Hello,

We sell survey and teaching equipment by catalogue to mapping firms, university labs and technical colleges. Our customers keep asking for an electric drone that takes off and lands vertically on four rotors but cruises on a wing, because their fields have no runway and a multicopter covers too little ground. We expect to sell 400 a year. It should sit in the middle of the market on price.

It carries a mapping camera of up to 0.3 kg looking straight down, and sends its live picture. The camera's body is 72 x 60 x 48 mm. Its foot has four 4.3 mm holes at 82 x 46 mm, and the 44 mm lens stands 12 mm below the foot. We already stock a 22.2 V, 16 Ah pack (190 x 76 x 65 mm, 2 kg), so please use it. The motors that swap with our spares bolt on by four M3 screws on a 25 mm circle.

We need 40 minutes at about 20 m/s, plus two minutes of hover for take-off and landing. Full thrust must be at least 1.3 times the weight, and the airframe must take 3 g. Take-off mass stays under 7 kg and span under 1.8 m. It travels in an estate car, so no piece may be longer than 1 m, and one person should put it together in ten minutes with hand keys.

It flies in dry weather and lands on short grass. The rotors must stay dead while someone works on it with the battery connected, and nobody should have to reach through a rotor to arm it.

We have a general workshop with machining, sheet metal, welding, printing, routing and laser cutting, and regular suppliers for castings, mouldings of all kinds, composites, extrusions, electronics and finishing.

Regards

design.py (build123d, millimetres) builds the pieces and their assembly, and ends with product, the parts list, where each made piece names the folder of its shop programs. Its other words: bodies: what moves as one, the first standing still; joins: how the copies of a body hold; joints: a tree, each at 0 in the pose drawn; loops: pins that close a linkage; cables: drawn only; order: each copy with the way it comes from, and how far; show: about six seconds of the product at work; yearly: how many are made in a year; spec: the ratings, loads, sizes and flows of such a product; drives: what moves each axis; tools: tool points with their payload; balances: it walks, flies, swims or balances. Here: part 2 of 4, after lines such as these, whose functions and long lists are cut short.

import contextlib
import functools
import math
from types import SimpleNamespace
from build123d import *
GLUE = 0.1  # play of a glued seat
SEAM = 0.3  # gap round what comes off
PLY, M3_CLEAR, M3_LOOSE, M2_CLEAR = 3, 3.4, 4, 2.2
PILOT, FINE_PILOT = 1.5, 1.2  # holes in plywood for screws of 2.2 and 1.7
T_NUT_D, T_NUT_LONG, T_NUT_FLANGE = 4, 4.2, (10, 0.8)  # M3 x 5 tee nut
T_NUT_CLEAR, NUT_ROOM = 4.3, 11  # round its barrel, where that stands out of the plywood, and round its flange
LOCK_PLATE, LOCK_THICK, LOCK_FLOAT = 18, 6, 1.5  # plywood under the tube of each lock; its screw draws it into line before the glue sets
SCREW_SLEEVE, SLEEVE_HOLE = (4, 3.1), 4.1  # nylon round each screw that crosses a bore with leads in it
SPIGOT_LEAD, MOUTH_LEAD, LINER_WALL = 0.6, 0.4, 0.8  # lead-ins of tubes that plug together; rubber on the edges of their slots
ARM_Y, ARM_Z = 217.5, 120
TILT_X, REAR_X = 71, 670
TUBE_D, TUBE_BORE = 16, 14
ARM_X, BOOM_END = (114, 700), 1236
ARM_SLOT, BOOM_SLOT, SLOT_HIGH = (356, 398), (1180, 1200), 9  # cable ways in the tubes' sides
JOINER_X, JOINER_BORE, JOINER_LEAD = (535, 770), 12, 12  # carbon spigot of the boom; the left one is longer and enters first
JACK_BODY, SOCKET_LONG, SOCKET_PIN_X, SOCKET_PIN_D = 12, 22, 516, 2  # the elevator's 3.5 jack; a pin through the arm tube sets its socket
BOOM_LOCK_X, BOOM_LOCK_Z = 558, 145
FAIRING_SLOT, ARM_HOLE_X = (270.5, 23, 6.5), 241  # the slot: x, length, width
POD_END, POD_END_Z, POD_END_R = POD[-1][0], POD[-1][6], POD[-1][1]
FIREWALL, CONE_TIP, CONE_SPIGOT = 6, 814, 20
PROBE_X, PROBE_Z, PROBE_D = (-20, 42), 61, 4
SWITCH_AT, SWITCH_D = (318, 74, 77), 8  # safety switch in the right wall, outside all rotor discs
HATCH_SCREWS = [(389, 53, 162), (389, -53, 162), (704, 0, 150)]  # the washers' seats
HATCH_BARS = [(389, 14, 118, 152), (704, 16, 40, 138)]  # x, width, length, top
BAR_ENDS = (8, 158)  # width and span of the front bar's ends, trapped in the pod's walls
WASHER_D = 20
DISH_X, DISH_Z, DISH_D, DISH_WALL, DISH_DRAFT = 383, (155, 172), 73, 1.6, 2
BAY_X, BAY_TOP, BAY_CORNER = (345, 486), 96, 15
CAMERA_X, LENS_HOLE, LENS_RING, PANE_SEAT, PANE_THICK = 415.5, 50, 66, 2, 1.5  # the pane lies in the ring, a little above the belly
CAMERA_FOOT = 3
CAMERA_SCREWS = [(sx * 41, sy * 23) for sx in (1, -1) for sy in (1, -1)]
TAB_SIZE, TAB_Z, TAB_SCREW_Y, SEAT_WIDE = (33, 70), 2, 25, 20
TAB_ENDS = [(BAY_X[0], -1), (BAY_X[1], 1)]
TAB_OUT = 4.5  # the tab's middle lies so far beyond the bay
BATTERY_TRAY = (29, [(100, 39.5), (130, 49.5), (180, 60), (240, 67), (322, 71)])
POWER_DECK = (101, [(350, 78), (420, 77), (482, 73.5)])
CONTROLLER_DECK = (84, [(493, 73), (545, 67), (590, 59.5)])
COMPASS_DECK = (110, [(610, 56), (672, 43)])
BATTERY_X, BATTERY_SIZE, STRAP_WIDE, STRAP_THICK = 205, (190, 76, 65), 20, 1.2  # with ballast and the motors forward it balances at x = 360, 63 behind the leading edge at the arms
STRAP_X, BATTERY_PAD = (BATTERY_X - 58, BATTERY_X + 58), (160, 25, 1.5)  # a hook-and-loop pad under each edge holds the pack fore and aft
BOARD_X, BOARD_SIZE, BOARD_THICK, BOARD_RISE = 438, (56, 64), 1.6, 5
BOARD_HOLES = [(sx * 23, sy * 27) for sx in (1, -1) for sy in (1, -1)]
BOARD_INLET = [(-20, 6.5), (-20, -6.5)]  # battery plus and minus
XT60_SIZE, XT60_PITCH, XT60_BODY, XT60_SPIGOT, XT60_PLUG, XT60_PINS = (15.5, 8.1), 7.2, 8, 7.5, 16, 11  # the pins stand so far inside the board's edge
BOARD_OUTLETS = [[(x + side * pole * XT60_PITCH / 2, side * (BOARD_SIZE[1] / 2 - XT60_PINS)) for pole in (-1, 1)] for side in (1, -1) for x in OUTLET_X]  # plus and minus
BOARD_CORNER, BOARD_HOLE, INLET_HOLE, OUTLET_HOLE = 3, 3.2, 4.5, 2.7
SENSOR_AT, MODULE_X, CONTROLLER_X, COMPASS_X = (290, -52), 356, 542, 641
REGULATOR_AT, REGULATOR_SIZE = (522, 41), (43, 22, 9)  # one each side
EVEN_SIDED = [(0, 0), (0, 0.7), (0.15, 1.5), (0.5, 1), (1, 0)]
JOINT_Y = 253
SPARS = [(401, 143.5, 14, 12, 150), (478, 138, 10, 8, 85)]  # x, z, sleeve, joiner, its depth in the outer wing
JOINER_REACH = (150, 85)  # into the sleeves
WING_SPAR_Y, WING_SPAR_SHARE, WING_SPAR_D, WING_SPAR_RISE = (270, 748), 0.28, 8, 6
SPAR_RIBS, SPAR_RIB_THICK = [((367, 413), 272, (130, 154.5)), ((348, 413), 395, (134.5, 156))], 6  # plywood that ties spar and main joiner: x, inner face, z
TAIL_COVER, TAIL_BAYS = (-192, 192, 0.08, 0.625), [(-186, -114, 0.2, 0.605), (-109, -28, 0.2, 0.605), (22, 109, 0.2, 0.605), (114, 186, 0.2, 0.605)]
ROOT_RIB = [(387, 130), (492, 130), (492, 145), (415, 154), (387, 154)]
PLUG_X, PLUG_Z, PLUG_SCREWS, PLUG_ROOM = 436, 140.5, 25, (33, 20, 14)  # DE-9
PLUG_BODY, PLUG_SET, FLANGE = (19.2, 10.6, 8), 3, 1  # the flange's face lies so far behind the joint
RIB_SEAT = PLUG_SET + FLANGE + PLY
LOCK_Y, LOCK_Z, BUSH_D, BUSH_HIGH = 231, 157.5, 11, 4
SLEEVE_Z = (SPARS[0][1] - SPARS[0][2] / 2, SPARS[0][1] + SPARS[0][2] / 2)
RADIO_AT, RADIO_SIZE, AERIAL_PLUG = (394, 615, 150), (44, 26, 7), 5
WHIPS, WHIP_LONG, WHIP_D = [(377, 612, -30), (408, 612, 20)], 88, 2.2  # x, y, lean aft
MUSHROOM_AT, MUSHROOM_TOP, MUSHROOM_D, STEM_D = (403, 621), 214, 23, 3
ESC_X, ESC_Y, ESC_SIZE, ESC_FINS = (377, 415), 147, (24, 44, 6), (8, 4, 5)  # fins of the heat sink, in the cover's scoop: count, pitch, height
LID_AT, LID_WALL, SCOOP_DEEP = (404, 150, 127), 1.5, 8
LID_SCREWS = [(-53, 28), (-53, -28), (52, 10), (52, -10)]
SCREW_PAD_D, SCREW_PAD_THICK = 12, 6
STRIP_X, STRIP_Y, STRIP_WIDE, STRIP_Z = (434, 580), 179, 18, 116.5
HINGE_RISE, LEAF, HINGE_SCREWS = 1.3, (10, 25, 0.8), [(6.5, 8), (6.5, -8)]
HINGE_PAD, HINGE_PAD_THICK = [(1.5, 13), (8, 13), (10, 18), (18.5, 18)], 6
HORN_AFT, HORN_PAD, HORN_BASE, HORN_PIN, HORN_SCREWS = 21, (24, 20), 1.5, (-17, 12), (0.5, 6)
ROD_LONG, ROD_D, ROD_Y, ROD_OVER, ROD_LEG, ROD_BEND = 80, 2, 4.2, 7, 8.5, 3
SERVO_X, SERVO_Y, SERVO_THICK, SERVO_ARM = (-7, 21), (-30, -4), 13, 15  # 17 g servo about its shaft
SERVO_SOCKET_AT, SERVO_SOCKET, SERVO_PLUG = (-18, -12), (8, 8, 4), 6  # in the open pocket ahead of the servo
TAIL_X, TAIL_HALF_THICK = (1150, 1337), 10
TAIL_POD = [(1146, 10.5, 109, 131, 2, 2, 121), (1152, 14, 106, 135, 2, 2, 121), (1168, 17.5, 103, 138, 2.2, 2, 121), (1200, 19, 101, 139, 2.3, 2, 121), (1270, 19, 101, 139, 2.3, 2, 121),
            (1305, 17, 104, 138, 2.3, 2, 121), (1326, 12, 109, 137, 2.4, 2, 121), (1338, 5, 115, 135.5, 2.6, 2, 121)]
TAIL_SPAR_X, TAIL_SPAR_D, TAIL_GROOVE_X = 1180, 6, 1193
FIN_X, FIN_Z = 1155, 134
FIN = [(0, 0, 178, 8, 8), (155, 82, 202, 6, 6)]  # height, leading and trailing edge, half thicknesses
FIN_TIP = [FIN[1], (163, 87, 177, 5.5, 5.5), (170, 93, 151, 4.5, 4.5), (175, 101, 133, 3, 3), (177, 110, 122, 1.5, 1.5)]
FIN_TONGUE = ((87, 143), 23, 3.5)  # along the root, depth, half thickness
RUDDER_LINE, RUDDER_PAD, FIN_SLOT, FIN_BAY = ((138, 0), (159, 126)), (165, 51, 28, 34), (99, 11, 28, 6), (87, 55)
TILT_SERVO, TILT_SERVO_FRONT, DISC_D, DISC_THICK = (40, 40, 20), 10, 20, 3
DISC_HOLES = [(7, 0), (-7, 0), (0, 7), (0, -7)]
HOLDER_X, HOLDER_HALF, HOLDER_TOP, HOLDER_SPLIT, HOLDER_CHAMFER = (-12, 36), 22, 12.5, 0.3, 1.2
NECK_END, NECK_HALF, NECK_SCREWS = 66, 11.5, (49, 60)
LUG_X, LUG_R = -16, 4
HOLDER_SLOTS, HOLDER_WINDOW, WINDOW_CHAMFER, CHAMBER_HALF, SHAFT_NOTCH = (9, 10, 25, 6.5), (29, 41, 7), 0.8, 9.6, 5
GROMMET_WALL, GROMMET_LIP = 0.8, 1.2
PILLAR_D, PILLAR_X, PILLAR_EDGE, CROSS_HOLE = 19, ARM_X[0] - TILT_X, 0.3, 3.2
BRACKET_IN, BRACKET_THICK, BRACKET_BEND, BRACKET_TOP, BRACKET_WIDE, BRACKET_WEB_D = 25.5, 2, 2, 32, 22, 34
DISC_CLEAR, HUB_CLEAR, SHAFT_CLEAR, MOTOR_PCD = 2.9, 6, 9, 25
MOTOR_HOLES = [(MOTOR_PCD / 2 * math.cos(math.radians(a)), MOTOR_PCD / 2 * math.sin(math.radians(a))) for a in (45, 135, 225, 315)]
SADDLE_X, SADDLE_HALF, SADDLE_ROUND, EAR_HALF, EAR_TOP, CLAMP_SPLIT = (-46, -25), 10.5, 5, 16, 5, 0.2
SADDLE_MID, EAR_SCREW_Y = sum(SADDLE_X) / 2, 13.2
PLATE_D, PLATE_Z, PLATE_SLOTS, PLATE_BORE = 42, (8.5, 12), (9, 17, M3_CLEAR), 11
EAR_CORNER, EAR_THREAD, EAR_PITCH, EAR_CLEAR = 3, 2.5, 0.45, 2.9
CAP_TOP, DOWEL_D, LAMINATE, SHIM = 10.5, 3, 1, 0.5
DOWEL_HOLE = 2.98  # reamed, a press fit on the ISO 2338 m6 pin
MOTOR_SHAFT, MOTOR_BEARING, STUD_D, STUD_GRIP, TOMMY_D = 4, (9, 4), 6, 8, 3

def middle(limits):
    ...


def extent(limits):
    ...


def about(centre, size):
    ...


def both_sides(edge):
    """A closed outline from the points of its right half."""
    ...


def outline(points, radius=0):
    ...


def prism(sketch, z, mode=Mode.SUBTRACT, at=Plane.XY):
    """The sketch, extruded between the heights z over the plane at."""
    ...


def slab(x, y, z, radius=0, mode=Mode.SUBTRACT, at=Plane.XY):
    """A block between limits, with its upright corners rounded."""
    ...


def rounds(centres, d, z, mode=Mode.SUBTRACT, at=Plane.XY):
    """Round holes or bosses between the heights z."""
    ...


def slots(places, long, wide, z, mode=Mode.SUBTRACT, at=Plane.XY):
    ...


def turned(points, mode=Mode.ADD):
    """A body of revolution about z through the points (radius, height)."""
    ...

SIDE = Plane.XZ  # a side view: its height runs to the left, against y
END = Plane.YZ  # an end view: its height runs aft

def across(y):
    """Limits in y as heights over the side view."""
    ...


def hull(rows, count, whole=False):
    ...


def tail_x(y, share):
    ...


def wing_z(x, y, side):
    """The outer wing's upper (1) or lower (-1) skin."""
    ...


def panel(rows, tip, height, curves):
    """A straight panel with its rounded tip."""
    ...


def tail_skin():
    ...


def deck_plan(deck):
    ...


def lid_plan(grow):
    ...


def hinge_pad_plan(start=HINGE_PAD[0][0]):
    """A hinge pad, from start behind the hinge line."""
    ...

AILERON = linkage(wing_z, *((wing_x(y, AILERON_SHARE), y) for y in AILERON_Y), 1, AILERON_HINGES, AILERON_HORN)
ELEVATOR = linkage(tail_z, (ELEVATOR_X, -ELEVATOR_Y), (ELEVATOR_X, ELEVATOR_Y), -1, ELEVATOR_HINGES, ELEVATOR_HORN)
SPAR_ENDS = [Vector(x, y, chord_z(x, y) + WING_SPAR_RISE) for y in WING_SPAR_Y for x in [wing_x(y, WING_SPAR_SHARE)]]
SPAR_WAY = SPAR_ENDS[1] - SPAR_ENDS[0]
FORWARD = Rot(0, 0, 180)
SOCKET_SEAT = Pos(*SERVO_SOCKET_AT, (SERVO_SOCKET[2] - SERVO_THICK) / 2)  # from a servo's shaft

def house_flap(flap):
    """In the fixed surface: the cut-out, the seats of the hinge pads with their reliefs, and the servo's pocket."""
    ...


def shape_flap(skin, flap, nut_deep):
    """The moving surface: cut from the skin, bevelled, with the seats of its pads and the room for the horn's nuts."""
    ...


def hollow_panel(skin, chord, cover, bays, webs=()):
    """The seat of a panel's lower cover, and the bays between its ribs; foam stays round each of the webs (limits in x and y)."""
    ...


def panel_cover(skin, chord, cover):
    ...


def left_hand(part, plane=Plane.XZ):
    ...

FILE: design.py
def make_tailplane():
    along, deep, half = FIN_TONGUE
    with BuildPart() as tail:
        add(tail_skin())
        with Locations((0, ARM_Y), (0, -ARM_Y)):
            add(hull(TAIL_POD, 10, whole=True))
        split(bisect_by=Plane.XY.offset(FIN_Z), keep=Keep.BOTTOM)
        house_flap(ELEVATOR)
        hollow_panel(tail_skin(), tail_x, TAIL_COVER, TAIL_BAYS)
        rounds([(ARM_Y, ARM_Z), (-ARM_Y, ARM_Z)], TUBE_D + GLUE, (TAIL_X[0] - 20, BOOM_END), at=END)
        for y in (ARM_Y, -ARM_Y):
            slab((FIN_X + along[0] - GLUE, FIN_X + along[1] + GLUE), about(y, 2 * half + GLUE), (FIN_Z - deep - 1, 150))
        slab(about(TAIL_SPAR_X, TAIL_SPAR_D + GLUE), about(0, 2 * ARM_Y - TUBE_D + 2), (90, ARM_Z + TAIL_SPAR_D / 2))
        slab(about(TAIL_GROOVE_X, 5), (-22, ARM_Y - 5), (90, ARM_Z + 2))  # groove for the servo's lead
    return tail.part


def make_tail_spar_cover():
    with BuildPart() as cover:
        panel_cover(tail_skin(), tail_x, TAIL_COVER)
    return cover.part


def make_elevator():
    with BuildPart() as elevator:
        shape_flap(tail_skin(), ELEVATOR, TAIL_HALF_THICK)
    return elevator.part


@functools.cache
def make_right_fin():
    """Lying flat, with its inner face up."""
    along, deep, half = FIN_TONGUE
    foot, head = map(Vector, RUDDER_LINE)
    with BuildPart() as fin:
        add(panel(FIN, FIN_TIP, lambda x, y: 0, (EVEN_SIDED, EVEN_SIDED)))
        slab(along, (-deep, 0), (-half, half), mode=Mode.ADD)
        lean = -math.degrees(math.atan2(head.X - foot.X, head.Y))
        with BuildSketch():  # pad for a rudder horn
            with Locations(RUDDER_PAD[:2]):
                RectangleRounded(*RUDDER_PAD[2:], 4, rotation=lean)
        extrude(amount=5.5, both=True, taper=20)
        for side in (1, -1):  # the rudder's outline
            hinge = Plane(foot, x_dir=(head - foot).cross(Vector(0, 0, 1)), z_dir=foot - head)
            prism(outline([(0, side * 1.8), (4.5, side * 7), (-4.5, side * 7)]), (-(head - foot).length, 3), at=hinge)
            slab((head.X - 2, head.X + 45), about(head.Y, 1.4), sorted((side * 1.6, side * 9)))
        slots([FIN_SLOT[:2]], *FIN_SLOT[2:], (-10, 10))
        x, y = FIN_BAY  # bay and groove for a rudder servo
        slab(about(x, 26), about(y, 30), (-2, 10), 2)
        slab(about(x + 5, 5), about(y, 42), (-2, 10), 1.5)
        slab(about(x - 11, 3.5), (-1, y), (4, 10))
    return fin.part


def make_left_fin():
    return left_hand(make_right_fin(), Plane.XY)


# ---------------------------------------------------------------- plywood

def make_battery_tray():
    with BuildPart() as tray:
        prism(deck_plan(BATTERY_TRAY), (0, PLY), Mode.ADD)
        slots([(x, side * (BATTERY_SIZE[1] / 2 + 2 - GLUE)) for x in STRAP_X for side in (1, -1)], STRAP_WIDE + 5, 4, (0, PLY))
        slots([Pos(x, 0) * Rot(0, 0, 90) for x in (STRAP_X[0] - 22, *STRAP_X, STRAP_X[1] + 22, STRAP_X[1] + 44)], 60, 16, (0, PLY))
        slots([(BATTERY_X, y) for y in (40, -40)], 76, 24, (0, PLY))
        slots([(BATTERY_X, 0)], 72, 24, (0, PLY))
    return tray.part


def make_power_deck():
    with BuildPart() as deck:
        prism(deck_plan(POWER_DECK), (0, PLY), Mode.ADD)
        rounds([(BOARD_X + x, y) for x, y in BOARD_HOLES], T_NUT_D, (0, PLY))
        rounds([(BOARD_X, 0)], 36, (0, PLY))
        slots([(middle(BAY_X), y) for y in (52, -52)], 116, 28, (0, PLY))
        slots([(MODULE_X + 24, y) for y in (25, -25)], 44, 14, (0, PLY))
    return deck.part


def make_controller_deck():
    with BuildPart() as deck:
        prism(deck_plan(CONTROLLER_DECK), (0, PLY), Mode.ADD)
        slots([(CONTROLLER_X, 0)], 76, 20, (0, PLY))
        slots([(CONTROLLER_X + 23, side * REGULATOR_AT[1]) for side in (1, -1)], 36, 24, (0, PLY))
    return deck.part


def make_compass_deck():
    with BuildPart() as deck:
        prism(deck_plan(COMPASS_DECK), (0, PLY), Mode.ADD)
        rounds([(COMPASS_X, 0)], 30, (0, PLY))
        slots([(COMPASS_X - 6, y) for y in (34, -34)], 36, 14, (0, PLY))
    return deck.part


def hatch_bar(x, wide, long, top, ends=None):
    edge = [(-wide / 2, ends[1] / 2), (ends[0] - wide / 2, ends[1] / 2), (ends[0] - wide / 2, long / 2)] if ends else [(-wide / 2, long / 2)]
    with BuildPart() as bar:
        prism(outline(both_sides([*edge, (wide / 2, long / 2)]), 1.5), (0, PLY), Mode.ADD)
        rounds([(0, y) for screw_x, y, _ in HATCH_SCREWS if screw_x == x], T_NUT_D, (0, PLY))
    return bar.part


def make_front_hatch_bar():
    return hatch_bar(*HATCH_BARS[0], BAR_ENDS)


def make_rear_hatch_bar():
    return hatch_bar(*HATCH_BARS[1])


def make_hatch_washer():
    with BuildPart() as washer:
        rounds([(0, 0)], WASHER_D, (0, PLY), Mode.ADD)
        rounds([(0, 0)], M3_LOOSE, (0, PLY))
    return washer.part


def make_module_tab():
    with BuildPart() as tab:
        slab(about(TAB_OUT, TAB_SIZE[0]), about(0, TAB_SIZE[1]), (0, PLY), 7, Mode.ADD)
        rounds([(SEAT_WIDE / 2 + SEAM, y) for y in (TAB_SCREW_Y, -TAB_SCREW_Y)], T_NUT_CLEAR, (0, PLY))
    return tab.part


def make_module_seat():
    with BuildPart() as seat:
        slab((SEAM, SEAM + SEAT_WIDE), about(0, TAB_SIZE[1]), (0, PLY), 7, Mode.ADD)
        rounds([(SEAT_WIDE / 2 + SEAM, y) for y in (TAB_SCREW_Y, -TAB_SCREW_Y)], T_NUT_D, (0, PLY))
    return seat.part


def make_camera_plate():
    with BuildPart() as plate:
        slab((-50, 50), (-34, 34), (0, PLY), 6, Mode.ADD)
        rounds([(0, 0)], LENS_HOLE, (0, PLY))
        rounds(CAMERA_SCREWS, T_NUT_D, (0, PLY))
    return plate.part


def make_wing_strip():
    with BuildPart() as strip:
        slab(about(0, extent(STRIP_X)), about(0, STRIP_WIDE), (0, PLY), 4, Mode.ADD)
    return strip.part


def make_root_rib():
    with BuildPart() as rib:
        prism(Pos(-PLUG_X, -PLUG_Z) * outline(ROOT_RIB, 3), (0, PLY), Mode.ADD)
        for x, z, _, joiner, _ in SPARS:
            rounds([(x - PLUG_X, z - PLUG_Z)], joiner + GLUE, (0, PLY))
            chamfer(rib.edges(Select.LAST).filter_by(GeomType.CIRCLE), SPIGOT_LEAD)
        slab(about(0, PLUG_BODY[0] + 2 * SEAM), about(0, PLUG_BODY[1] + 2 * SEAM), (0, PLY), 2)  # cut-out for a DE-9, mounted from the front
        slots([(0, 0)], PLUG_SCREWS + M3_CLEAR, M3_CLEAR, (0, PLY))
    return rib.part


def spar_rib(x, y, z):
    """About the main joiner; the spar crosses it at a slant."""
    (main_x, main_z, _, joiner, _), thick = SPARS[0], SPAR_RIB_THICK
    spar = SPAR_ENDS[0] + SPAR_WAY * ((y + thick / 2 - WING_SPAR_Y[0]) / SPAR_WAY.Y)
    drift = Vector(SPAR_WAY.X, SPAR_WAY.Z) * (thick / SPAR_WAY.Y)
    with BuildPart() as rib:
        slab([v - main_x for v in x], [v - main_z for v in z], (0, thick), 2, Mode.ADD)
        rounds([(0, 0)], joiner + GLUE, (0, thick))
        slots([Pos(spar.X - main_x, spar.Z - main_z) * Rot(0, 0, math.degrees(math.atan2(drift.Y, drift.X)))], WING_SPAR_D + 2 * GLUE + drift.length, WING_SPAR_D + GLUE, (0, thick))
    return rib.part


def make_inner_spar_rib():
    return spar_rib(*SPAR_RIBS[0])


def make_outer_spar_rib():
    return spar_rib(*SPAR_RIBS[1])


def make_lock_plate():
    with BuildPart() as plate:
        slab(about(0, LOCK_PLATE), about(0, LOCK_PLATE), (0, LOCK_THICK), 2, Mode.ADD)
        rounds([(0, 0)], T_NUT_D, (0, LOCK_THICK))
    return plate.part


def make_hinge_pad():
    with BuildPart() as pad:
        prism(hinge_pad_plan(), (0, HINGE_PAD_THICK), Mode.ADD)
        rounds(HINGE_SCREWS, FINE_PILOT, (0, HINGE_PAD_THICK))
    return pad.part


def make_horn_pad():
    with BuildPart() as pad:
        slab(about(0, HORN_PAD[0]), about(0, HORN_PAD[1]), (0, PLY), 3, Mode.ADD)
        rounds([(x, 0) for x in HORN_SCREWS], M2_CLEAR, (0, PLY))
    return pad.part


def make_screw_pad():
    with BuildPart() as pad:
        rounds([(0, 0)], SCREW_PAD_D, (0, SCREW_PAD_THICK), Mode.ADD)
        rounds([(0, 0)], PILOT, (0, SCREW_PAD_THICK))
    return pad.part


def make_firewall():
    with BuildPart() as wall:
        rounds([(0, 0)], 2 * POD_END_R - 1, (0, FIREWALL), Mode.ADD)
        rounds([(0, 0)], CONE_SPIGOT, (0, FIREWALL))
    return wall.part


# ---------------------------------------------------------------- machined and moulded fittings

def holder_plan():
    with BuildSketch() as plan:
        add(outline(both_sides([(HOLDER_X[0], HOLDER_HALF), (HOLDER_X[1], HOLDER_HALF)]), 4))
        with Locations((middle((HOLDER_X[1] - 1, NECK_END)), 0)):
            Rectangle(NECK_END - HOLDER_X[1] + 1, 2 * NECK_HALF)
        with Locations((LUG_X + LUG_R, 0)):
            SlotCenterToCenter(2 * LUG_R, 2 * LUG_R)
        for x, y, radius in ((HOLDER_X[1], NECK_HALF, 4), (HOLDER_X[0], LUG_R, 3.5), (NECK_END, NECK_HALF, 2)):
            fillet([v for v in plan.vertices() if abs(v.X - x) < 0.01 and abs(abs(v.Y) - y) < 0.01], radius)
    return plan.sketch


HOLDER_SCREWS = [(x, 0) for x in (LUG_X, *NECK_SCREWS)]
SERVO_POCKET = ((-TILT_SERVO_FRONT - 0.15, TILT_SERVO[0] - TILT_SERVO_FRONT + 0.15), about(0, TILT_SERVO[1] + 0.3))  # takes a 40 x 40 x 20 servo
POCKET_CORNER = 2.2


def holder_pocket():
    """The servo's pocket and, behind it, the room for the leads."""
    with BuildSketch() as plan:
        for x, half in ((SERVO_POCKET[0], SERVO_POCKET[1][1]), ((0, PILLAR_X), CHAMBER_HALF)):
            add(outline(both_sides([(x[0], half), (x[1], half)]), POCKET_CORNER))
    return plan.sketch


def holder_windows():
    x, y, long, wide = HOLDER_SLOTS
    with BuildSketch() as plan:
        with Locations((x, y), (x, -y)):
            SlotOverall(long, wide)
        add(outline(both_sides([(end, HOLDER_WINDOW[2]) for end in HOLDER_WINDOW[:2]]), POCKET_CORNER))
    return plan.sketch


def make_holder_half():
    with BuildPart() as half:
        prism(holder_plan(), (HOLDER_SPLIT, HOLDER_TOP), Mode.ADD)
        chamfer(half.faces().sort_by(Axis.Z)[-1].edges(), HOLDER_CHAMFER)
        prism(holder_pocket(), (0, TILT_SERVO[2] / 2))
        slab(about(0, 2 * SHAFT_NOTCH), about(0, 2 * HOLDER_HALF + 2), (0, SHAFT_NOTCH))
        rounds([(0, 0)], PILLAR_D, (PILLAR_X - 3, NECK_END), at=END)
        prism(holder_windows(), (0, HOLDER_TOP))
        window = half.faces().sort_by(Axis.Z)[-1].inner_wires().sort_by(Axis.X)[-1]
        chamfer(window.edges(), WINDOW_CHAMFER)  # lead-in for the grommet
        rounds(HOLDER_SCREWS, M3_CLEAR, (0, HOLDER_TOP))
    return half.part


def bracket_web_plan(half_long):
    with BuildSketch() as plan:
        Rectangle(BRACKET_WIDE, 2 * half_long)
        Circle(BRACKET_WEB_D / 2)
        fillet([v for v in plan.vertices() if abs(abs(v.X) - BRACKET_WIDE / 2) < 0.01 and abs(v.Y) < BRACKET_WEB_D / 2], 4)
    return plan.sketch


def make_tilt_bracket():
    out, reach = BRACKET_IN + BRACKET_THICK, BRACKET_WIDE / 2
    with BuildPart() as bracket:
        prism(outline(((-out, -30), (out, -30), (out, BRACKET_TOP), (-out, BRACKET_TOP)), BRACKET_BEND + BRACKET_THICK), about(0, BRACKET_WEB_D + 2), Mode.ADD, END)
        slab((-BRACKET_IN, BRACKET_IN), (-40, BRACKET_TOP - BRACKET_THICK), about(0, BRACKET_WEB_D + 2), BRACKET_BEND, at=END)
        prism(bracket_web_plan(out + 1), (-reach, BRACKET_TOP), Mode.INTERSECT)
        with BuildSketch(SIDE):  # the legs' round ends
            Rectangle(BRACKET_WIDE + 2, reach + 1, align=(Align.CENTER, Align.MAX))
            Circle(reach, mode=Mode.SUBTRACT)
        extrude(amount=out, both=True, mode=Mode.SUBTRACT)
        rounds(DISC_HOLES, DISC_CLEAR, (-out, out), at=SIDE)
        rounds([(0, 0)], HUB_CLEAR, (-out, out), at=SIDE)
        rounds(MOTOR_HOLES, M3_CLEAR, (20, BRACKET_TOP))  # motor face: four M3 on a circle of 25
        rounds([(0, 0)], SHAFT_CLEAR, (20, BRACKET_TOP))
    return bracket.part


def make_arm_pillar():
    """The sleeve on which the holder closes."""
    long, bore, edge = NECK_END - PILLAR_X, (TUBE_D + GLUE) / 2, PILLAR_EDGE
    with BuildPart() as pillar:
        turned([(bore, edge), (bore + edge, 0), (PILLAR_D / 2 - edge, 0), (PILLAR_D / 2, edge), (PILLAR_D / 2, long - edge), (PILLAR_D / 2 - edge, long), (bore, long)])
        rounds([(0, NECK_END - x) for x in NECK_SCREWS], SLEEVE_HOLE, about(0, PILLAR_D + 2), at=END)
    return pillar.part


def ear_plan():
    return outline(both_sides([(x, EAR_HALF) for x in SADDLE_X]), EAR_CORNER)


def saddle(top, run_out):
    """Half of the clamp on the arm tube, with its ears and rounded shoulders."""
    slab(SADDLE_X, (-SADDLE_HALF, SADDLE_HALF), (EAR_TOP, top), mode=Mode.ADD)
    prism(ear_plan(), (CLAMP_SPLIT, EAR_TOP), Mode.ADD)
    rounds([(0, 0)], TUBE_D, SADDLE_X, at=END)
    for side in (1, -1):
        with BuildPart(mode=Mode.PRIVATE) as cutter:
            with BuildSketch(Plane.YZ.offset(run_out).shift_origin((run_out, side * (SADDLE_HALF + 1), top))) as section:
                Rectangle(SADDLE_ROUND + 1, SADDLE_ROUND, align=(Align.MAX if side > 0 else Align.MIN, Align.MAX))
                with Locations((-side * (SADDLE_ROUND + 1), -SADDLE_ROUND)):
                    Circle(SADDLE_ROUND, mode=Mode.SUBTRACT)
            extrude(amount=SADDLE_X[0] - 1 - run_out)
            revolve(section.sketch, Axis((run_out, side * (SADDLE_HALF + 1), 0), (0, 0, side)), 180)
        add(cutter.part, mode=Mode.SUBTRACT)


def mount_plan():
    with BuildSketch() as plan:
        Circle(PLATE_D / 2)
        Rectangle(-SADDLE_X[0], 2 * SADDLE_HALF, align=(Align.MAX, Align.CENTER))
        fillet([v for v in plan.vertices() if SADDLE_X[0] + 1 < v.X < 0], 4)
    return plan.sketch


EAR_SCREWS = [(SADDLE_MID, EAR_SCREW_Y), (SADDLE_MID, -EAR_SCREW_Y)]
SHOULDER_END = SADDLE_X[1] - 2
PLATE_SLOT_PLACES = [Rot(0, 0, 45 * k) * Pos(middle(PLATE_SLOTS), 0) for k in range(8)]


def make_rear_mount():
    with BuildPart() as mount:
        prism(mount_plan(), PLATE_Z, Mode.ADD)
        saddle(PLATE_Z[1], SHOULDER_END)
        slots(PLATE_SLOT_PLACES, extent(PLATE_SLOTS), PLATE_SLOTS[2], PLATE_Z)
        rounds([(0, 0)], PLATE_BORE, PLATE_Z)
        rounds(EAR_SCREWS, EAR_THREAD, (0, EAR_TOP))
        rounds([(SADDLE_MID, 0)], DOWEL_HOLE, (0, PLATE_Z[1]))
    return mount.part


def make_clamp_cap():
    with BuildPart() as cap:
        saddle(CAP_TOP, SADDLE_X[1] + 1)
        rounds(EAR_SCREWS, EAR_CLEAR, (0, EAR_TOP))
    return cap.part


def make_motor_plate():
    with BuildPart() as plate:
        rounds([(0, 0)], PLATE_D, (0, LAMINATE), Mode.ADD)
        rounds([(0, 0)], PLATE_BORE, (0, LAMINATE))
        rounds(MOTOR_HOLES, M3_CLEAR, (0, LAMINATE))
    return plate.part


def make_lock_bush():
    with BuildPart() as bush:
        turned([(M3_CLEAR / 2, 0), (BUSH_D / 2, 0), (BUSH_D / 2 - 0.05, BUSH_HIGH - 0.5), (BUSH_D / 2 - 0.5, BUSH_HIGH), (3.25, BUSH_HIGH), (3.2, BUSH_HIGH / 2), (M3_CLEAR / 2, BUSH_HIGH / 2)])
    return bush.part


DISH_HOLES = [(18, 0), (-18, 0), (0, 18), (0, -18)]


def make_hatch_dish():
    deep, rim, flare = extent(DISH_Z), DISH_D / 2, math.tan(math.radians(DISH_DRAFT))
    with BuildPart() as dish:
        turned([(0, 0), (rim - deep * flare, 0), (rim, deep), (rim - DISH_WALL, deep), (rim - DISH_WALL - (deep - DISH_WALL) * flare, DISH_WALL), (0, DISH_WALL)])
        circles = dish.edges().filter_by(GeomType.CIRCLE).group_by(Axis.Z)
        fillet(circles[0], 2 + DISH_WALL)
        fillet(circles[1], 2)
        turned([(26, DISH_WALL), (27.2, DISH_WALL), (27, DISH_WALL + 3), (26.2, DISH_WALL + 3)])  # ring for a satellite aerial
        fillet(dish.edges(Select.LAST).filter_by(GeomType.CIRCLE).filter_by_position(Axis.Z, DISH_WALL - 0.1, DISH_WALL + 0.1).filter_by(lambda edge: edge.radius < 28), DISH_WALL / 4)
        rounds(DISH_HOLES, 9, (0, DISH_WALL))
        rounds([(0, 0)], 14, (0, DISH_WALL))
    return dish.part


SCOOP = [(-44, 27), (14, 27), (42, 11)]


def scoop(inset, z):
    """The cover's bulge between the heights z, smaller by inset."""
    with BuildPart() as bulge:
        with BuildSketch(Plane.XY.offset(z[0])):
            add(outline(both_sides(SCOOP), 9))
            if inset:
                offset(amount=-inset)
        extrude(amount=extent(z), dir=(0, 0, 1), taper=25)
    return bulge.part


def make_bay_cover():
    """Seated on z = 0, with its scoop upward."""
    with BuildPart() as cover:
        prism(lid_plan(0), (0, LID_WALL), Mode.ADD)
        add(scoop(0, (LID_WALL, LID_WALL + SCOOP_DEEP)))
        add(scoop(1, (0, SCOOP_DEEP)), mode=Mode.SUBTRACT)
        _, flange, ceiling, _ = (level[0] for level in cover.faces().filter_by(Plane.XY).group_by(Axis.Z))
        fillet([*flange.inner_wires()[0].edges(), *ceiling.edges()], LID_WALL / 2)
        fillet(cover.faces().sort_by(Axis.Z)[-1].edges(), 1.5 * LID_WALL)
        slots([(-12, y) for y in (16, -16)], 48, 5, (5, 20))  # vents
        slots([(-22, 0)], 28, 12, (5, 20))
        rounds(LID_SCREWS, 2.8, (0, LID_WALL))
    return cover.part


def make_pushrod():
    """From its leg in the servo arm, aft along x."""
    with BuildPart() as rod:
        with BuildLine() as path:
            FilletPolyline((0, ROD_Y - ROD_LEG), (0, ROD_Y), (ROD_LONG + ROD_OVER, ROD_Y), radius=ROD_BEND)
        with BuildSketch(Plane(path.line @ 0, z_dir=path.line % 0)):
            Circle(ROD_D / 2)
        sweep()
    return rod.part


def make_power_board():
    with BuildPart() as board:
        slab(about(0, BOARD_SIZE[0]), about(0, BOARD_SIZE[1]), (0, BOARD_THICK), BOARD_CORNER, Mode.ADD)
        rounds(BOARD_HOLES, BOARD_HOLE, (0, BOARD_THICK))
        rounds(BOARD_INLET, INLET_HOLE, (0, BOARD_THICK))
        rounds([pin for socket in BOARD_OUTLETS for pin in socket], OUTLET_HOLE, (0, BOARD_THICK))
    return board.part


# ---------------------------------------------------------------- bought pieces

def tube(d, bore, long, cross_holes=(), side_slot=None, spigot=False, mouth=False):
    """Carbon tube along x, with upright cross holes (x, diameter), a slot in its left side, and lead-ins outside or inside; its maker grinds, drills and slots it to order."""
    with BuildPart() as part:
        rounds([(0, 0)], d, (0, long), Mode.ADD, END)
        if spigot:
            chamfer(part.edges().filter_by(GeomType.CIRCLE), SPIGOT_LEAD)
        rounds([(0, 0)], bore, (0, long), at=END)
        if mouth:
            chamfer(part.edges(Select.LAST).filter_by(GeomType.CIRCLE), MOUTH_LEAD)
        for x, hole in cross_holes:
            rounds([(x, 0)], hole, (-d, d))
        if side_slot:
            slab(side_slot, about(0, SLOT_HIGH), (0, d), 3, at=SIDE)
    return part.part


def make_arm_tube():
    holes = [*((TILT_X + x, SLEEVE_HOLE) for x in NECK_SCREWS), (ARM_HOLE_X, CROSS_HOLE), (SOCKET_PIN_X, SOCKET_PIN_D + GLUE), (BOOM_LOCK_X, CROSS_HOLE), (REAR_X + SADDLE_MID, DOWEL_D + GLUE)]
    return tube(TUBE_D, TUBE_BORE, extent(ARM_X), [(x - ARM_X[0], d) for x, d in holes], [x - ARM_X[0] for x in ARM_SLOT], mouth=True)


def make_boom():
    return tube(TUBE_D, TUBE_BORE, BOOM_END - ARM_X[1], side_slot=[x - ARM_X[1] for x in BOOM_SLOT], mouth=True)


def make_boom_joiner(longer, hole):
    return tube(TUBE_BORE - GLUE, JOINER_BORE, extent(JOINER_X) + longer, [(BOOM_LOCK_X - JOINER_X[0] + longer, hole)], spigot=True)


def make_slot_liner(slot):
    """Edging round a tube's slot, without its lips"""
    with BuildPart() as liner:
        slab((0, extent(slot)), about(0, SLOT_HIGH), (0, TUBE_D), 3, Mode.ADD, SIDE)
        slab((LINER_WALL, extent(slot) - LINER_WALL), about(0, SLOT_HIGH - 2 * LINER_WALL), (0, TUBE_D), 3 - LINER_WALL, at=SIDE)
        rounds([(0, 0)], TUBE_D, (-1, extent(slot) + 1), Mode.INTERSECT, END)
        rounds([(0, 0)], TUBE_BORE - LINER_WALL, (-1, extent(slot) + 1), at=END)
    return liner.part


def make_sleeve(k):
    long = 2 * (JOINT_Y - RIB_SEAT)
    return tube(SPARS[k][2], SPARS[k][3] + GLUE, long, [(long / 2 + y, CROSS_HOLE) for y in (LOCK_Y, -LOCK_Y)] if k == 0 else (), mouth=True)


def make_joiner(k):
    joiner = SPARS[k][3]
    return tube(joiner, joiner - 2, JOINER_REACH[k] + SEAM + SPARS[k][4], [(JOINER_REACH[k] - (JOINT_Y - LOCK_Y), CROSS_HOLE)] if k == 0 else (), spigot=True)


def box(size, radius=0, edge=0):
    """A housing that stands on z = 0."""
    with BuildPart() as part:
        slab(about(0, size[0]), about(0, size[1]), (0, size[2]), radius, Mode.ADD)
        if edge:
            chamfer(part.faces().sort_by(Axis.Z)[-1].edges(), edge)
    return part.part


def ring(d, bore, high):
    with BuildPart() as part:
        rounds([(0, 0)], d, (0, high), Mode.ADD)
        if bore:
            rounds([(0, 0)], bore, (0, high))
    return part.part


def screw(d, long, head, high, kind):
    """A "button", "pan", "cap" or "tapping" screw."""
    tip = [(0.2, -long), (d / 2, -long + 0.8 * d)] if kind == "tapping" else [(0.38 * d, -long), (d / 2, -long + 0.12 * d)]
    top = {"button": [(0.5, 0.15), (0.45, 0.4), (0.2, 1)], "cap": [(0.5, 0.9), (0.45, 1)]}.get(kind, [(0.5, 0.5), (0.3, 1)])
    with BuildPart() as part:
        turned([(0, -long), *tip, (d / 2, 0), (head / 2, 0), *((r * head, z * high) for r, z in top), (0, high)])
        with BuildSketch(Plane.XY.offset(high)):
            if kind in ("button", "cap"):
                RegularPolygon(0.36 * d, 6)
            else:
                Rectangle(0.9 * d, 0.2 * d)
                Rectangle(0.2 * d, 0.9 * d)
        extrude(amount=-0.6 * high, mode=Mode.SUBTRACT)
    return part.part


def make_set_screw():
    with BuildPart() as part:
        turned([(0, -3), (1.15, -3), (1.5, -2.65), (1.5, 0), (0, 0)])
        with BuildSketch():
            RegularPolygon(0.87, 6)
        extrude(amount=-1.2, mode=Mode.SUBTRACT)
    return part.part


def nut(d, flats, high, collar=0):
    with BuildPart() as part:
        with BuildSketch():
            RegularPolygon(flats / 2, 6, major_radius=False)
        extrude(amount=high)
        if collar:
            turned([(0, high), (0.47 * flats, high), (0.4 * flats, high + collar), (0, high + collar)])
        rounds([(0, 0)], d, (0, high + collar))
    return part.part


def make_tee_nut():
    """Without its prongs"""
    flange, thick = T_NUT_FLANGE
    with BuildPart() as part:
        turned([(1.5, -thick), (flange / 2, -thick), (flange / 2, 0), (T_NUT_D / 2, 0), (T_NUT_D / 2, T_NUT_LONG), (1.5, T_NUT_LONG)])
    return part.part


def make_tilt_servo():
    with BuildPart() as case:
        slab((-TILT_SERVO_FRONT, TILT_SERVO[0] - TILT_SERVO_FRONT), about(0, TILT_SERVO[1]), about(0, TILT_SERVO[2]), 2.5, Mode.ADD)
        rounds([(0, 0)], 6, about(0, TILT_SERVO[1]), at=SIDE)
    return case.part


def make_tilt_output():
    """The servo's shaft, with its output disc and its idler disc."""
    with BuildPart() as output:
        rounds([(0, 0)], 5.94, (0, BRACKET_IN), Mode.ADD, SIDE)
        rounds([(0, 0)], 8, (TILT_SERVO[1] / 2 + 0.1, BRACKET_IN), Mode.ADD, SIDE)
        rounds([(0, 0)], DISC_D, (BRACKET_IN - DISC_THICK, BRACKET_IN), Mode.ADD, SIDE)
        rounds(DISC_HOLES, 2.5, (BRACKET_IN - DISC_THICK, BRACKET_IN), at=SIDE)
        mirror(about=SIDE)
    return output.part

def make_grommet():
    """Lines the window through which a front motor's leads enter the holder"""
    front, rear, half = HOLDER_WINDOW
    floor, top = TILT_SERVO[2] / 2 + GLUE, HOLDER_TOP + GROMMET_WALL
    with BuildPart() as grommet:
        for grow, z, mode in ((0, (floor, top), Mode.ADD), (GROMMET_LIP, (HOLDER_TOP, top), Mode.ADD), (-GROMMET_WALL, (floor, top), Mode.SUBTRACT)):
            slab((front - grow, rear + grow), about(0, 2 * (half + grow)), z, POCKET_CORNER + grow, mode)
    return grommet.part


def bearing_seats(motor):
    return 2.2, motor.top - 4 - MOTOR_BEARING[1]


def make_stator(motor):
    """Base, bearing tube and twelve wound teeth."""
    stack, (low, high), (outer, wide) = (motor.base + 2.5, motor.top - 5.5), bearing_seats(motor), MOTOR_BEARING
    with BuildPart() as stator:
        turned([(outer / 2, 0), (motor.d / 2 - 1, 0), (motor.d / 2, 1), (motor.d / 2, motor.base), (6.5, motor.base), (6.5, high + wide), (outer / 2, high + wide),
                (outer / 2, high), (3.7, high), (3.7, low + wide), (outer / 2, low + wide)])
        with BuildSketch(Plane.XY.offset(stack[0])):
            Circle(motor.stator / 2)
            with PolarLocations(motor.stator / 2, 12):
                Rectangle(motor.stator - 17, 1.4, mode=Mode.SUBTRACT)
            Circle(6, mode=Mode.SUBTRACT)
        extrude(amount=extent(stack))
        rounds(MOTOR_HOLES, 3, (0, motor.base))
    return stator.part


def make_bell(motor):
    """Can with fourteen magnets, shaft and propeller adapter."""
    (low, high), radius, shaft = bearing_seats(motor), motor.d / 2, MOTOR_SHAFT / 2 - 0.02
    roof, inner = motor.top - 2.5, motor.stator / 2 + 0.3
    with BuildPart() as bell:
        turned([(0, low - 1.1), (2.8, low - 1.1), (2.8, low - 0.05), (shaft, low - 0.05), (shaft, roof - 1.45), (2.8, roof - 1.45), (2.8, roof), (radius - 1.5, roof), (radius - 1.5, motor.base + 0.5),
                (radius, motor.base + 0.5), (radius, motor.top - 2), (radius - 2, motor.top), (9.5, motor.top), (9.5, motor.seat), (STUD_D / 2, motor.seat),
                (STUD_D / 2, motor.seat + motor.hub + STUD_GRIP), (0, motor.seat + motor.hub + STUD_GRIP)])
        with BuildSketch(Plane.XY.offset(motor.base + 2.5)):
            Circle(radius - 1)
            with PolarLocations(radius - 4, 14):
                Rectangle(7, 1.6, mode=Mode.SUBTRACT)
            Circle(inner, mode=Mode.SUBTRACT)
        extrude(amount=motor.top - motor.base - 8)
        with BuildSketch(Plane.XY.offset(roof)):  # cooling windows
            with PolarLocations(middle((10.5, radius - 2.5)), 4):
                RectangleRounded(radius - 13.5, radius / 2, 1.5)
        extrude(amount=3, mode=Mode.SUBTRACT)
    return bell.part


def make_spinner(motor):
    with BuildPart() as spinner:
        with BuildSketch(Plane.XZ):
            with BuildLine():
                Polyline((1, motor.spinner), (0, motor.spinner), (0, STUD_GRIP + 3), (STUD_D / 2, STUD_GRIP + 3), (STUD_D / 2, 0), (10, 0))
                RadiusArc((10, 0), (1, motor.spinner), -(motor.spinner ** 2 + 81) / 18 - 1)
            make_face()
        revolve(axis=Axis.Z)
        rounds([(0, STUD_GRIP + 3 + TOMMY_D)], TOMMY_D, (-10, 10), at=END)  # for the bar that tightens it
    return spinner.part


def make_propeller(motor, size, turn):
    """Two blades along y; turn is 1 for anticlockwise, seen from above."""
    d, pitch, chord = size
    sections = []
    for radius, share, thick in ((8, 0.6, 3.4), (0.12 * d, 0.95, 2.4), (0.24 * d, 1, 1.8), (0.38 * d, 0.92, 1.3), (0.5 * d, 0.75, 0.9)):
        twist = min(math.degrees(math.atan(pitch / (2 * math.pi * radius))), 28)
        place, half = Pos(0, radius, motor.hub / 2) * Rot(0, turn * twist, 0), turn * share * chord / 2
        nose, tail = (-half, 0, 0), (half, 0, 0)
        sections.append(place * Wire([Edge.make_bezier(nose, (-half, 0, thick), (0, 0, thick), tail), Edge.make_bezier(tail, (0, 0, -thick / 3), (-half, 0, -thick / 2), nose)]))
    with BuildPart() as propeller:
        rounds([(0, 0)], 23, (0, motor.hub), Mode.ADD)
        with Locations(Pos(), FORWARD):
            add(Solid.make_loft(sections))
        rounds([(0, 0)], STUD_D + 0.05, (0, motor.hub))
    return propeller.part


def make_surface_servo():
    with BuildPart() as case:
        slab(SERVO_X, about(0, SERVO_THICK), across(SERVO_Y), 1, Mode.ADD, SIDE)
        slab((SERVO_X[0] - 5, SERVO_X[1] + 5), about(0, SERVO_THICK), across((SERVO_Y[1] - 7, SERVO_Y[1] - 5)), 1, Mode.ADD, SIDE)
        rounds([(SERVO_X[0] - 2.5, 0), (SERVO_X[1] + 2.5, 0)], 2, across(SERVO_Y), at=SIDE)
        rounds([(0, 0)], 5, across((SERVO_Y[1] - 8, 0)), at=SIDE)
    return case.part


def make_servo_arm():
    with BuildPart() as arm:
        rounds([(0, 0)], 4.94, across((SERVO_Y[1] - 7.9, 0)), Mode.ADD, SIDE)
        rounds([(0, 0)], 8, across((SERVO_Y[1] + 0.1, 1)), Mode.ADD, SIDE)
        slots([Pos(0, SERVO_ARM / 2) * Rot(0, 0, 90)], SERVO_ARM + 5, 5, (-1, 1), Mode.ADD, SIDE)
        rounds([(0, SERVO_ARM)], ROD_D + 0.1, (-1, 1), at=SIDE)
    return arm.part


def make_horn():
    x, z = HORN_PIN
    with BuildPart() as horn:
        slab((-11, 10.5), (-4.5, 4.5), (0, HORN_BASE), 2, Mode.ADD)
        prism(outline([(-10.5, 1), (-2, 1), (x + 2, z + 2.2), (x - 2.2, z - 2)]), (-1, 1), Mode.ADD, SIDE)
        rounds([HORN_PIN], 6.4, (-1, 1), Mode.ADD, SIDE)
        rounds([HORN_PIN], 2.06, (-1, 1), at=SIDE)
        rounds([(x, 0) for x in HORN_SCREWS], M2_CLEAR, (0, HORN_BASE))
    return horn.part


def make_swivel():
    """The barrel that turns in the horn and clamps the rod."""
    with BuildPart() as swivel:
        for d, y in ((4, (-2.1, -1.05)), (2, (-1.05, 1.05)), (5.5, (1.05, ROD_Y + 4))):
            rounds([(0, 0)], d, across(y), Mode.ADD, SIDE)
        rounds([(0, 0)], 3, across((ROD_Y, ROD_Y + 4)), at=SIDE)
        rounds([(ROD_Y, 0)], ROD_D + 0.06, (-3, 3), at=END)
    return swivel.part


def make_hinge_leaf(with_pin):
    wide, long, thick = LEAF
    knuckles = [(-long / 2, -long / 6 - 0.1), (long / 6 + 0.1, long / 2)] if with_pin else [(-long / 6, long / 6)]
    with BuildPart() as leaf:
        slab((HINGE_RISE + 0.3, wide), about(0, long), (0, thick), 1.5, Mode.ADD)
        for y in knuckles:
            slab((0, 4), y, (0, thick), mode=Mode.ADD)
            rounds([(0, HINGE_RISE)], 2 * HINGE_RISE - 0.1, across(y), Mode.ADD, SIDE)
        rounds([(0, HINGE_RISE)], 1 if with_pin else 1.06, about(0, long), Mode.ADD if with_pin else Mode.SUBTRACT, SIDE)
        rounds(HINGE_SCREWS, 1.9, (0, thick))
    return leaf.part


def make_wing_connector(male):
    """DE-9, with the face of its flange on z = 0."""
    with BuildPart() as plug:
        slab(about(0, 30.8), about(0, 12.5), (-FLANGE, 0), 1, Mode.ADD)
        slab(about(0, PLUG_BODY[0]), about(0, PLUG_BODY[1]), (-PLUG_BODY[2], -FLANGE), 2, Mode.ADD)
        slab(about(0, 17.9 if male else 16.4), about(0, 9.4 if male else 7.9), (0, 6), 2.5 if male else 2, Mode.ADD)
        if male:
            slab(about(0, 16.6), about(0, 8.1), (0, 6), 2)
        contacts = [((k - (count - 1) / 2) * 2.77, row * (1 if male else -1)) for count, row in ((5, 1.42), (4, -1.42)) for k in range(count)]
        rounds(contacts, 1, (0, 5) if male else (0.5, 6), Mode.ADD if male else Mode.SUBTRACT)
        rounds([(x, 0) for x in about(0, PLUG_SCREWS)], 3.1, (-FLANGE, 0))
    return plug.part


def make_boom_plug():
    radius = (JOINER_BORE - GLUE) / 2
    with BuildPart() as plug:
        turned([(0, -14), (0.6, -14), (1.75, -12.5), (1.75, 0), (radius, 0), (radius, JACK_BODY), (0, JACK_BODY)])
    return plug.part


def make_boom_socket():
    """With a funnel at its mouth."""
    radius = (TUBE_BORE - GLUE) / 2
    with BuildPart() as socket:
        turned([(0, -SOCKET_LONG), (radius - 0.5, -SOCKET_LONG), (radius, 0.5 - SOCKET_LONG), (radius, 0), (3.5, 0), (1.8, -2), (1.8, -15), (0, -15)])
        rounds([(0, SOCKET_PIN_X - JOINER_X[0] + SEAM)], SOCKET_PIN_D, (-radius, radius), at=END)
    return socket.part


def keyed(wide, high, corner):
    """A plug's section, with two corners cut off so that it enters one way only."""
    return outline(both_sides([(-wide / 2, high / 2), (wide / 2 - corner, high / 2), (wide / 2, high / 2 - corner)]))


def make_servo_socket():
    """Its mouth on y = 0."""
    wide, long, high = SERVO_SOCKET
    with BuildPart() as socket:
        slab(about(0, wide), (0, long), about(0, high), mode=Mode.ADD)
        prism(keyed(wide - 1.4, high - 1.4, 0.7), across((0, long / 2)), at=SIDE)
    return socket.part


def make_servo_plug():
    wide, long, high = SERVO_SOCKET
    with BuildPart() as plug:
        slab(about(0, wide - 0.6), (-SERVO_PLUG, 0), about(0, high - 0.6), mode=Mode.ADD)
        prism(keyed(wide - 1.38, high - 1.38, 0.7), across((0, long / 2 - 0.2)), Mode.ADD, SIDE)
    return plug.part


def make_rotor_socket():
    """XT60, lying on the board with its shoulder over the edge at y = 0."""
    wide, high = XT60_SIZE
    with BuildPart() as socket:
        slab(about(0, wide), (-XT60_BODY, 0), (0, high), mode=Mode.ADD)
        prism(Pos(0, high / 2) * keyed(wide - 2, high - 1.8, 1.8), across((0, XT60_SPIGOT)), Mode.ADD, SIDE)
        for x in about(0, XT60_PITCH):
            slab(about(x, 3), (-XT60_PINS - 1.5, 1 - XT60_BODY), about(high / 2, 3), mode=Mode.ADD)
            rounds([(x, -XT60_PINS)], OUTLET_HOLE - GLUE, (-BOARD_THICK - 1, high / 2), Mode.ADD)
    return socket.part


def make_rotor_plug():
    wide, high = XT60_SIZE
    with BuildPart() as plug:
        slab(about(0, wide), (0, XT60_PLUG), (0, high), mode=Mode.ADD)
        prism(Pos(0, high / 2) * keyed(wide - 2.02, high - 1.82, 1.8), across((0, XT60_SPIGOT + 0.3)), at=SIDE)
    return plug.part


def make_speed_controller():
    count, pitch, high = ESC_FINS
    with BuildPart() as controller:
        add(box(ESC_SIZE, 2, 1))
        with BuildSketch(Plane.XY.offset(ESC_SIZE[2])):
            with GridLocations(0, pitch, 1, count):
                Rectangle(ESC_SIZE[0] - 3, 1.2)
        extrude(amount=high)
    return controller.part


def make_safety_switch():
    """Its lit button points along z."""
    with BuildPart() as switch:
        turned([(0, -6), (6, -6), (6, 0), (SWITCH_D / 2, 0), (SWITCH_D / 2, 8), (2.5, 8), (2.5, 9), (0, 9)])
    return switch.part


def make_strap():
    wide, high = BATTERY_SIZE[1], BATTERY_SIZE[2] + BATTERY_PAD[2]
    with BuildPart() as strap:
        slab(about(0, wide + 2 * STRAP_THICK), (-PLY - STRAP_THICK, high + STRAP_THICK), about(0, STRAP_WIDE), 2, Mode.ADD, END)
        slab(about(0, wide), (-PLY, high), about(0, STRAP_WIDE), at=END)
    return strap.part


def make_power_module():
    """Current sensor and 5 V supply, with an AS150 socket in its front face."""
    with BuildPart() as module:
        slab((0, 32), (-14, 14), (0, 18), 1.5, Mode.ADD)
        rounds([(y, 9) for _, y in BOARD_INLET], 9, (0, 12), at=END)
    return module.part


def make_battery_plug():
    """The two poles of an AS150, drawn as one"""
    with BuildPart() as plug:
        slots([(0, 9)], 2 * BOARD_INLET[0][1] + 12, 12, (-18, 0), Mode.ADD, END)
        rounds([(y, 9) for _, y in BOARD_INLET], 9.04, (0, 11.5), Mode.ADD, END)
    return plug.part


def make_controller():
    with BuildPart() as controller:
        add(box((82, 50, 16), 6, 2))
        slab((-22, 30), (-14, 14), (15, 16), 3)
    return controller.part


def make_compass():
    with BuildPart() as puck:
        turned([(0, 0), (24, 0), (24, 9), (19, 14), (0, 14)])
    return puck.part


def make_camera():
    with BuildPart() as camera:
        add(box((72, 60, 48), 4, 2))
        turned([(0, -9), (16, -9), (18, -12), (22, -12), (22, 0), (0, 0)])
        slab((-46, 46), (-29, 29), (0, CAMERA_FOOT), 4, Mode.ADD)
        rounds(CAMERA_SCREWS, T_NUT_CLEAR, (0, CAMERA_FOOT))
    return camera.part


def make_probe():
    with BuildPart() as probe:
        turned([(1, 0), (1.4, 0), (PROBE_D / 2, 2), (PROBE_D / 2, extent(PROBE_X)), (1, extent(PROBE_X))])
    return probe.part


def make_radio(aerials, d, side):
    """Seated on z = 0, with a socket for each aerial."""
    with BuildPart() as radio:
        add(box(RADIO_SIZE, 2, 1))
        rounds([(x - RADIO_AT[0], side * (RADIO_AT[1] - y)) for x, y, *_ in aerials], d - 0.05, (0, AERIAL_PLUG))
    return radio.part


def make_whip(x, y, lean):
    """From the receiver up through the skin."""
    stub, angle = wing_z(x, y, 1) - RADIO_AT[2] + 2, math.radians(lean)
    with BuildPart() as whip:
        with BuildLine() as path:
            FilletPolyline((0, 0, -AERIAL_PLUG), (0, 0, stub), (WHIP_LONG * math.sin(angle), 0, stub + WHIP_LONG * math.cos(angle)), radius=5)
        with BuildSketch(Plane.XY.offset(-AERIAL_PLUG)):
            Circle(WHIP_D / 2)
        sweep()
    return whip.part


def make_mushroom():
    top, radius = MUSHROOM_TOP - RADIO_AT[2], MUSHROOM_D / 2
    with BuildPart() as aerial:
        turned([(0, -AERIAL_PLUG), (STEM_D / 2, -AERIAL_PLUG), (STEM_D / 2, top - 11), (radius - 3, top - 10), (radius, top - 6), (radius - 3, top - 1.5), (3, top), (0, top)])
        fillet(aerial.edges().filter_by(GeomType.CIRCLE).filter_by(lambda edge: edge.radius > 6), 2.5)
    return aerial.part


# ---------------------------------------------------------------- places, joins and order of assembly

UP, DOWN, AFT, AHEAD, RIGHT, LEFT = map(Vector, ((0, 0, 1), (0, 0, -1), (1, 0, 0), (-1, 0, 0), (0, 1, 0), (0, -1, 0)))
SIDES = {"right": 1, "left": -1}
UPSIDE_DOWN, ALONG_X, ALONG_Y = Rot(180, 0, 0), Rot(0, 90, 0), Rot(0, 0, 90)
PLACES, BODIES, JOINS, ORDER = {}, {"frame": []}, [], []
benches = [ORDER]


def sided(place, side, symmetric="y"):
    """The place itself, or on the left its mirror image, for a piece that is symmetric in its own x, y or z."""
    if side > 0:
        return place
    plane = Plane(place)
    origin, x, z = (Vector(v.X, -v.Y, v.Z) for v in (plane.origin, plane.x_dir, plane.z_dir))
    return Plane(origin, x_dir=-x if symmetric == "x" else x, z_dir=-z if symmetric == "z" else z).location


def numbers(vector):
    return [round(v, 5) for v in vector]


def way_in(way, travel):
    """Where a piece comes from: a direction, or a list of moves."""
    return {"path": way} if isinstance(way, list) else {"from": numbers(way), "travel": travel}


def fit(piece, place=Pos(), way=None, travel=40, body="frame", unit=False, **joins):
    """Places the next copy of a piece. It comes down its own z, or from way; with unit, together with the copy before it."""
    PLACES.setdefault(piece, []).append(place)
    name, steps = f"{piece}-{len(PLACES[piece])}", benches[-1]
    BODIES.setdefault(body, []).append(name)
    JOINS.extend([name, other, kind] for kind, others in joins.items() for other in ([others] if isinstance(others, str) else others))
    move = {"in_place": way} if isinstance(way, str) else way_in(way or Plane(place).z_dir, travel) if steps else {}
    if unit or steps and steps[-1] == {"put": steps[-1].get("put"), **move} and steps[-1]["put"][0].startswith(piece + "-"):
        steps[-1]["put"].append(name)
    else:
        steps.append({"put": [name], **move})
    return name


@contextlib.contextmanager
def aside(group, way, travel=40, **swing):
    """What is fitted within is built on the bench and goes in as one."""
    benches.append([])
    yield
    steps = benches.pop()
    benches[-1] += [{"group": group, "steps": steps}, {"put": ["@" + group], **way_in(way, travel), **swing}]


def tee_nuts(board, places):
    for place in places:
        fit("Tee nut", place, -Plane(place).z_dir, 10, press=board)  # held by its prongs


def lock_plate(group, place, held):
    with aside(group, UP, 50):
        tee_nuts(fit("Lock plate", place, glue=held), [place])


def hatch_bar_with_nuts(piece, bar, way, travel):
    x, _, _, top = bar
    with aside(piece.lower(), way, travel):
        tee_nuts(fit(piece, Pos(x, 0, top - PLY), glue=halves), [Pos(x, y, top - PLY) for screw_x, y, _ in HATCH_SCREWS if screw_x == x])


def root_rib(connector, side, way, face, held):
    """A rib with its half of the wing connector; it looks along way, sunk in the face at y = face."""
    mate = Plane((PLUG_X, side * (face - way * PLUG_SET), PLUG_Z), x_dir=AFT, z_dir=RIGHT * (side * way))
    holes = [mate.location * Pos(x, 0, 0) for x in about(0, PLUG_SCREWS)]
    with aside(f"{connector} {side}", mate.z_dir, 40):
        rib = fit("Root rib", Pos(PLUG_X, side * (face - way * (RIB_SEAT - PLY / 2)) + PLY / 2, PLUG_Z) * SIDE.location, glue=held)
        for hole in holes:
            fit("Connector nut", hole * Pos(0, 0, -FLANGE - PLY) * UPSIDE_DOWN * ALONG_Y, travel=10, glue=rib)
        fit(connector, mate.location, travel=15)
        for hole in holes:
            fit("Connector screw", hole, travel=15)
    return rib


def servo_socket(flap, side, fixed):
    """It ends the lead that lies under the panel's cover."""
    return fit("Servo socket", sided(flap.servo * SOCKET_SEAT, side, "z"), Plane(sided(flap.servo, side)).z_dir, 20, glue=fixed)


def control_surface(flap, side, name, piece, fixed, socket):
    """Servo, hinges, horn and pushrod of an aileron or the elevator."""
    arm, rod = name + " servo", name + " rod"
    pocket = Plane(sided(flap.servo, side))
    out, sideways, along = pocket.z_dir, pocket.y_dir * side, Plane(sided(flap.rod, side)).x_dir
    with aside(arm, out, 30):
        case = fit("Surface servo", sided(flap.servo, side, "z"), glue=fixed)
        output = fit("Servo arm", sided(flap.servo, side, "x"), body=arm, unit=True)
        wire = fit("Pushrod", sided(flap.rod, side, "z"), sideways, 15, rod)
        fit("Rod keeper", sided(flap.rod * Pos(0, -1.1, 0) * SIDE.location, side), travel=10, body=rod, clamp=wire)
    fit("Servo plug", sided(flap.servo * SOCKET_SEAT, side, "z"), [numbers(sideways * -5), numbers(out * 25)], press=socket)  # held by its latch
    seats = [sided(hinge, side) for hinge in flap.hinges]
    for seat in seats:
        fit("Hinge pad", seat * FORWARD * Pos(0, 0, -HINGE_PAD_THICK), glue=fixed)
    with aside(name, Plane(sided(flap.frame.location, side)).x_dir, 100):
        surface = fit(piece, body=name)
        for seat in seats:
            fit("Hinge pad", seat * Pos(0, 0, -HINGE_PAD_THICK), body=name, glue=surface)
        under_the_horn = sided(flap.horn, side) * Pos(0, 0, -PLY)
        with aside(name + " horn pad", Plane(under_the_horn).z_dir):
            pad = fit("Horn pad", under_the_horn, body=name, glue=surface)
            for x in HORN_SCREWS:
                fit("Horn nut", under_the_horn * Pos(x, 0, 0) * UPSIDE_DOWN * ALONG_Y, travel=10, body=name, glue=pad)
        if flap is AILERON:
            fit("Aileron stiffener", sided(flap.stiffener, side), -out, 15, name, glue=surface)
    for seat in seats:
        fit("Hinge leaf with pin", seat * FORWARD)
        fit("Hinge leaf", seat, body=name, unit=True)
    for turn, body in ((FORWARD, "frame"), (Pos(), name)):
        for seat in seats:
            for x, y in HINGE_SCREWS:
                fit("Hinge screw", seat * turn * Pos(x, y, LEAF[2]), travel=15, body=body)
    pin = flap.rod * Pos(ROD_LONG, 0, 0)
    fit("Horn", sided(flap.horn, side), along, 25, name)
    fit("Swivel", sided(pin, side, "z"), body=rod, unit=True)
    for x in HORN_SCREWS:
        fit("Horn screw", sided(flap.horn * Pos(x, 0, HORN_BASE), side), travel=15, body=name)
    fit("Rod clamp screw", sided(pin * Pos(0, ROD_Y + ROD_D / 2 + 3, 0) * Rot(-90, 0, 0), side), travel=10, body=rod)
    axis = numbers(sideways)
    SURFACES[name] = SimpleNamespace(case=case, output=output, axis=axis, **{key: numbers(sided(place, side).position) for key, place in (
        ("pivot", Pos(flap.pivot + flap.axis * (flap.frame.origin - flap.start).length)), ("shaft", flap.servo), ("crank", flap.rod), ("pin", pin))})


def motor_unit(kind, motor, place, fixed, rotor):
    stator = fit(f"{kind} stator", place, body=fixed)
    for z in bearing_seats(motor):
        fit(f"{kind} motor bearing", place * Pos(0, 0, z), body=fixed, unit=True)
    ROTORS[rotor] = SimpleNamespace(kind=kind, motor=motor, place=place, on=fixed, by=[stator, fit(f"{kind} bell", place, body=rotor, unit=True)])


SURFACES, ROTORS, TILTS, arm_tubes = {}, {}, {}, {}
ROTOR_NUMBERS = {("Front", 1): 1, ("Rear", -1): 2, ("Front", -1): 3, ("Rear", 1): 4}  # 1 and 2 turn anticlockwise
REAR_MOTOR_Z = PLATE_Z[1] + LAMINATE + SHIM
halves = [fit("Right pod half"), "Left pod half-1"]

# The decks and the front hatch bar are trapped between the pod's halves
tray = fit("Battery tray", Pos(0, 0, BATTERY_TRAY[0]), LEFT, 150, glue=halves)
with aside("power deck", LEFT, 160):
    power_deck = fit("Power deck", Pos(0, 0, POWER_DECK[0]), glue=halves)
    tee_nuts(power_deck, [Pos(BOARD_X + x, y, POWER_DECK[0]) for x, y in BOARD_HOLES])
controller_deck = fit("Controller deck", Pos(0, 0, CONTROLLER_DECK[0]), LEFT, 150, glue=halves)
compass_deck = fit("Compass deck", Pos(0, 0, COMPASS_DECK[0]), LEFT, 150, glue=halves)
hatch_bar_with_nuts("Front hatch bar", HATCH_BARS[0], LEFT, 170)
fit("Left pod half", way=LEFT, travel=100, glue=halves[0])
fit("Airspeed probe", Pos(PROBE_X[0], 0, PROBE_Z) * ALONG_X, AHEAD, 70, glue=halves)
firewall = fit("Firewall", Pos(POD_END, 0, POD_END_Z) * ALONG_X, glue=halves)
fit("Tail cone", Pos(POD_END + FIREWALL, 0, POD_END_Z) * ALONG_X, glue=firewall)
bay_ends = [Pos(end, 0, TAB_Z) * (FORWARD if way < 0 else Pos()) for end, way in TAB_ENDS]
tab_screws = [Pos(SEAT_WIDE / 2 + SEAM, y, 0) for y in (TAB_SCREW_Y, -TAB_SCREW_Y)]
for k, end in enumerate(bay_ends):
    with aside(f"module seat {k + 1}", DOWN, 30):
        tee_nuts(fit("Module seat", end * Pos(0, 0, PLY), glue=halves), [end * hole * Pos(0, 0, 2 * PLY) * UPSIDE_DOWN for hole in tab_screws])

# Centre wing and arms
for half, side in zip(halves, SIDES.values()):
    lock_plate(f"wing lock {side}", Pos(SPARS[0][0], side * LOCK_Y, SLEEVE_Z[0] - LOCK_THICK), half)
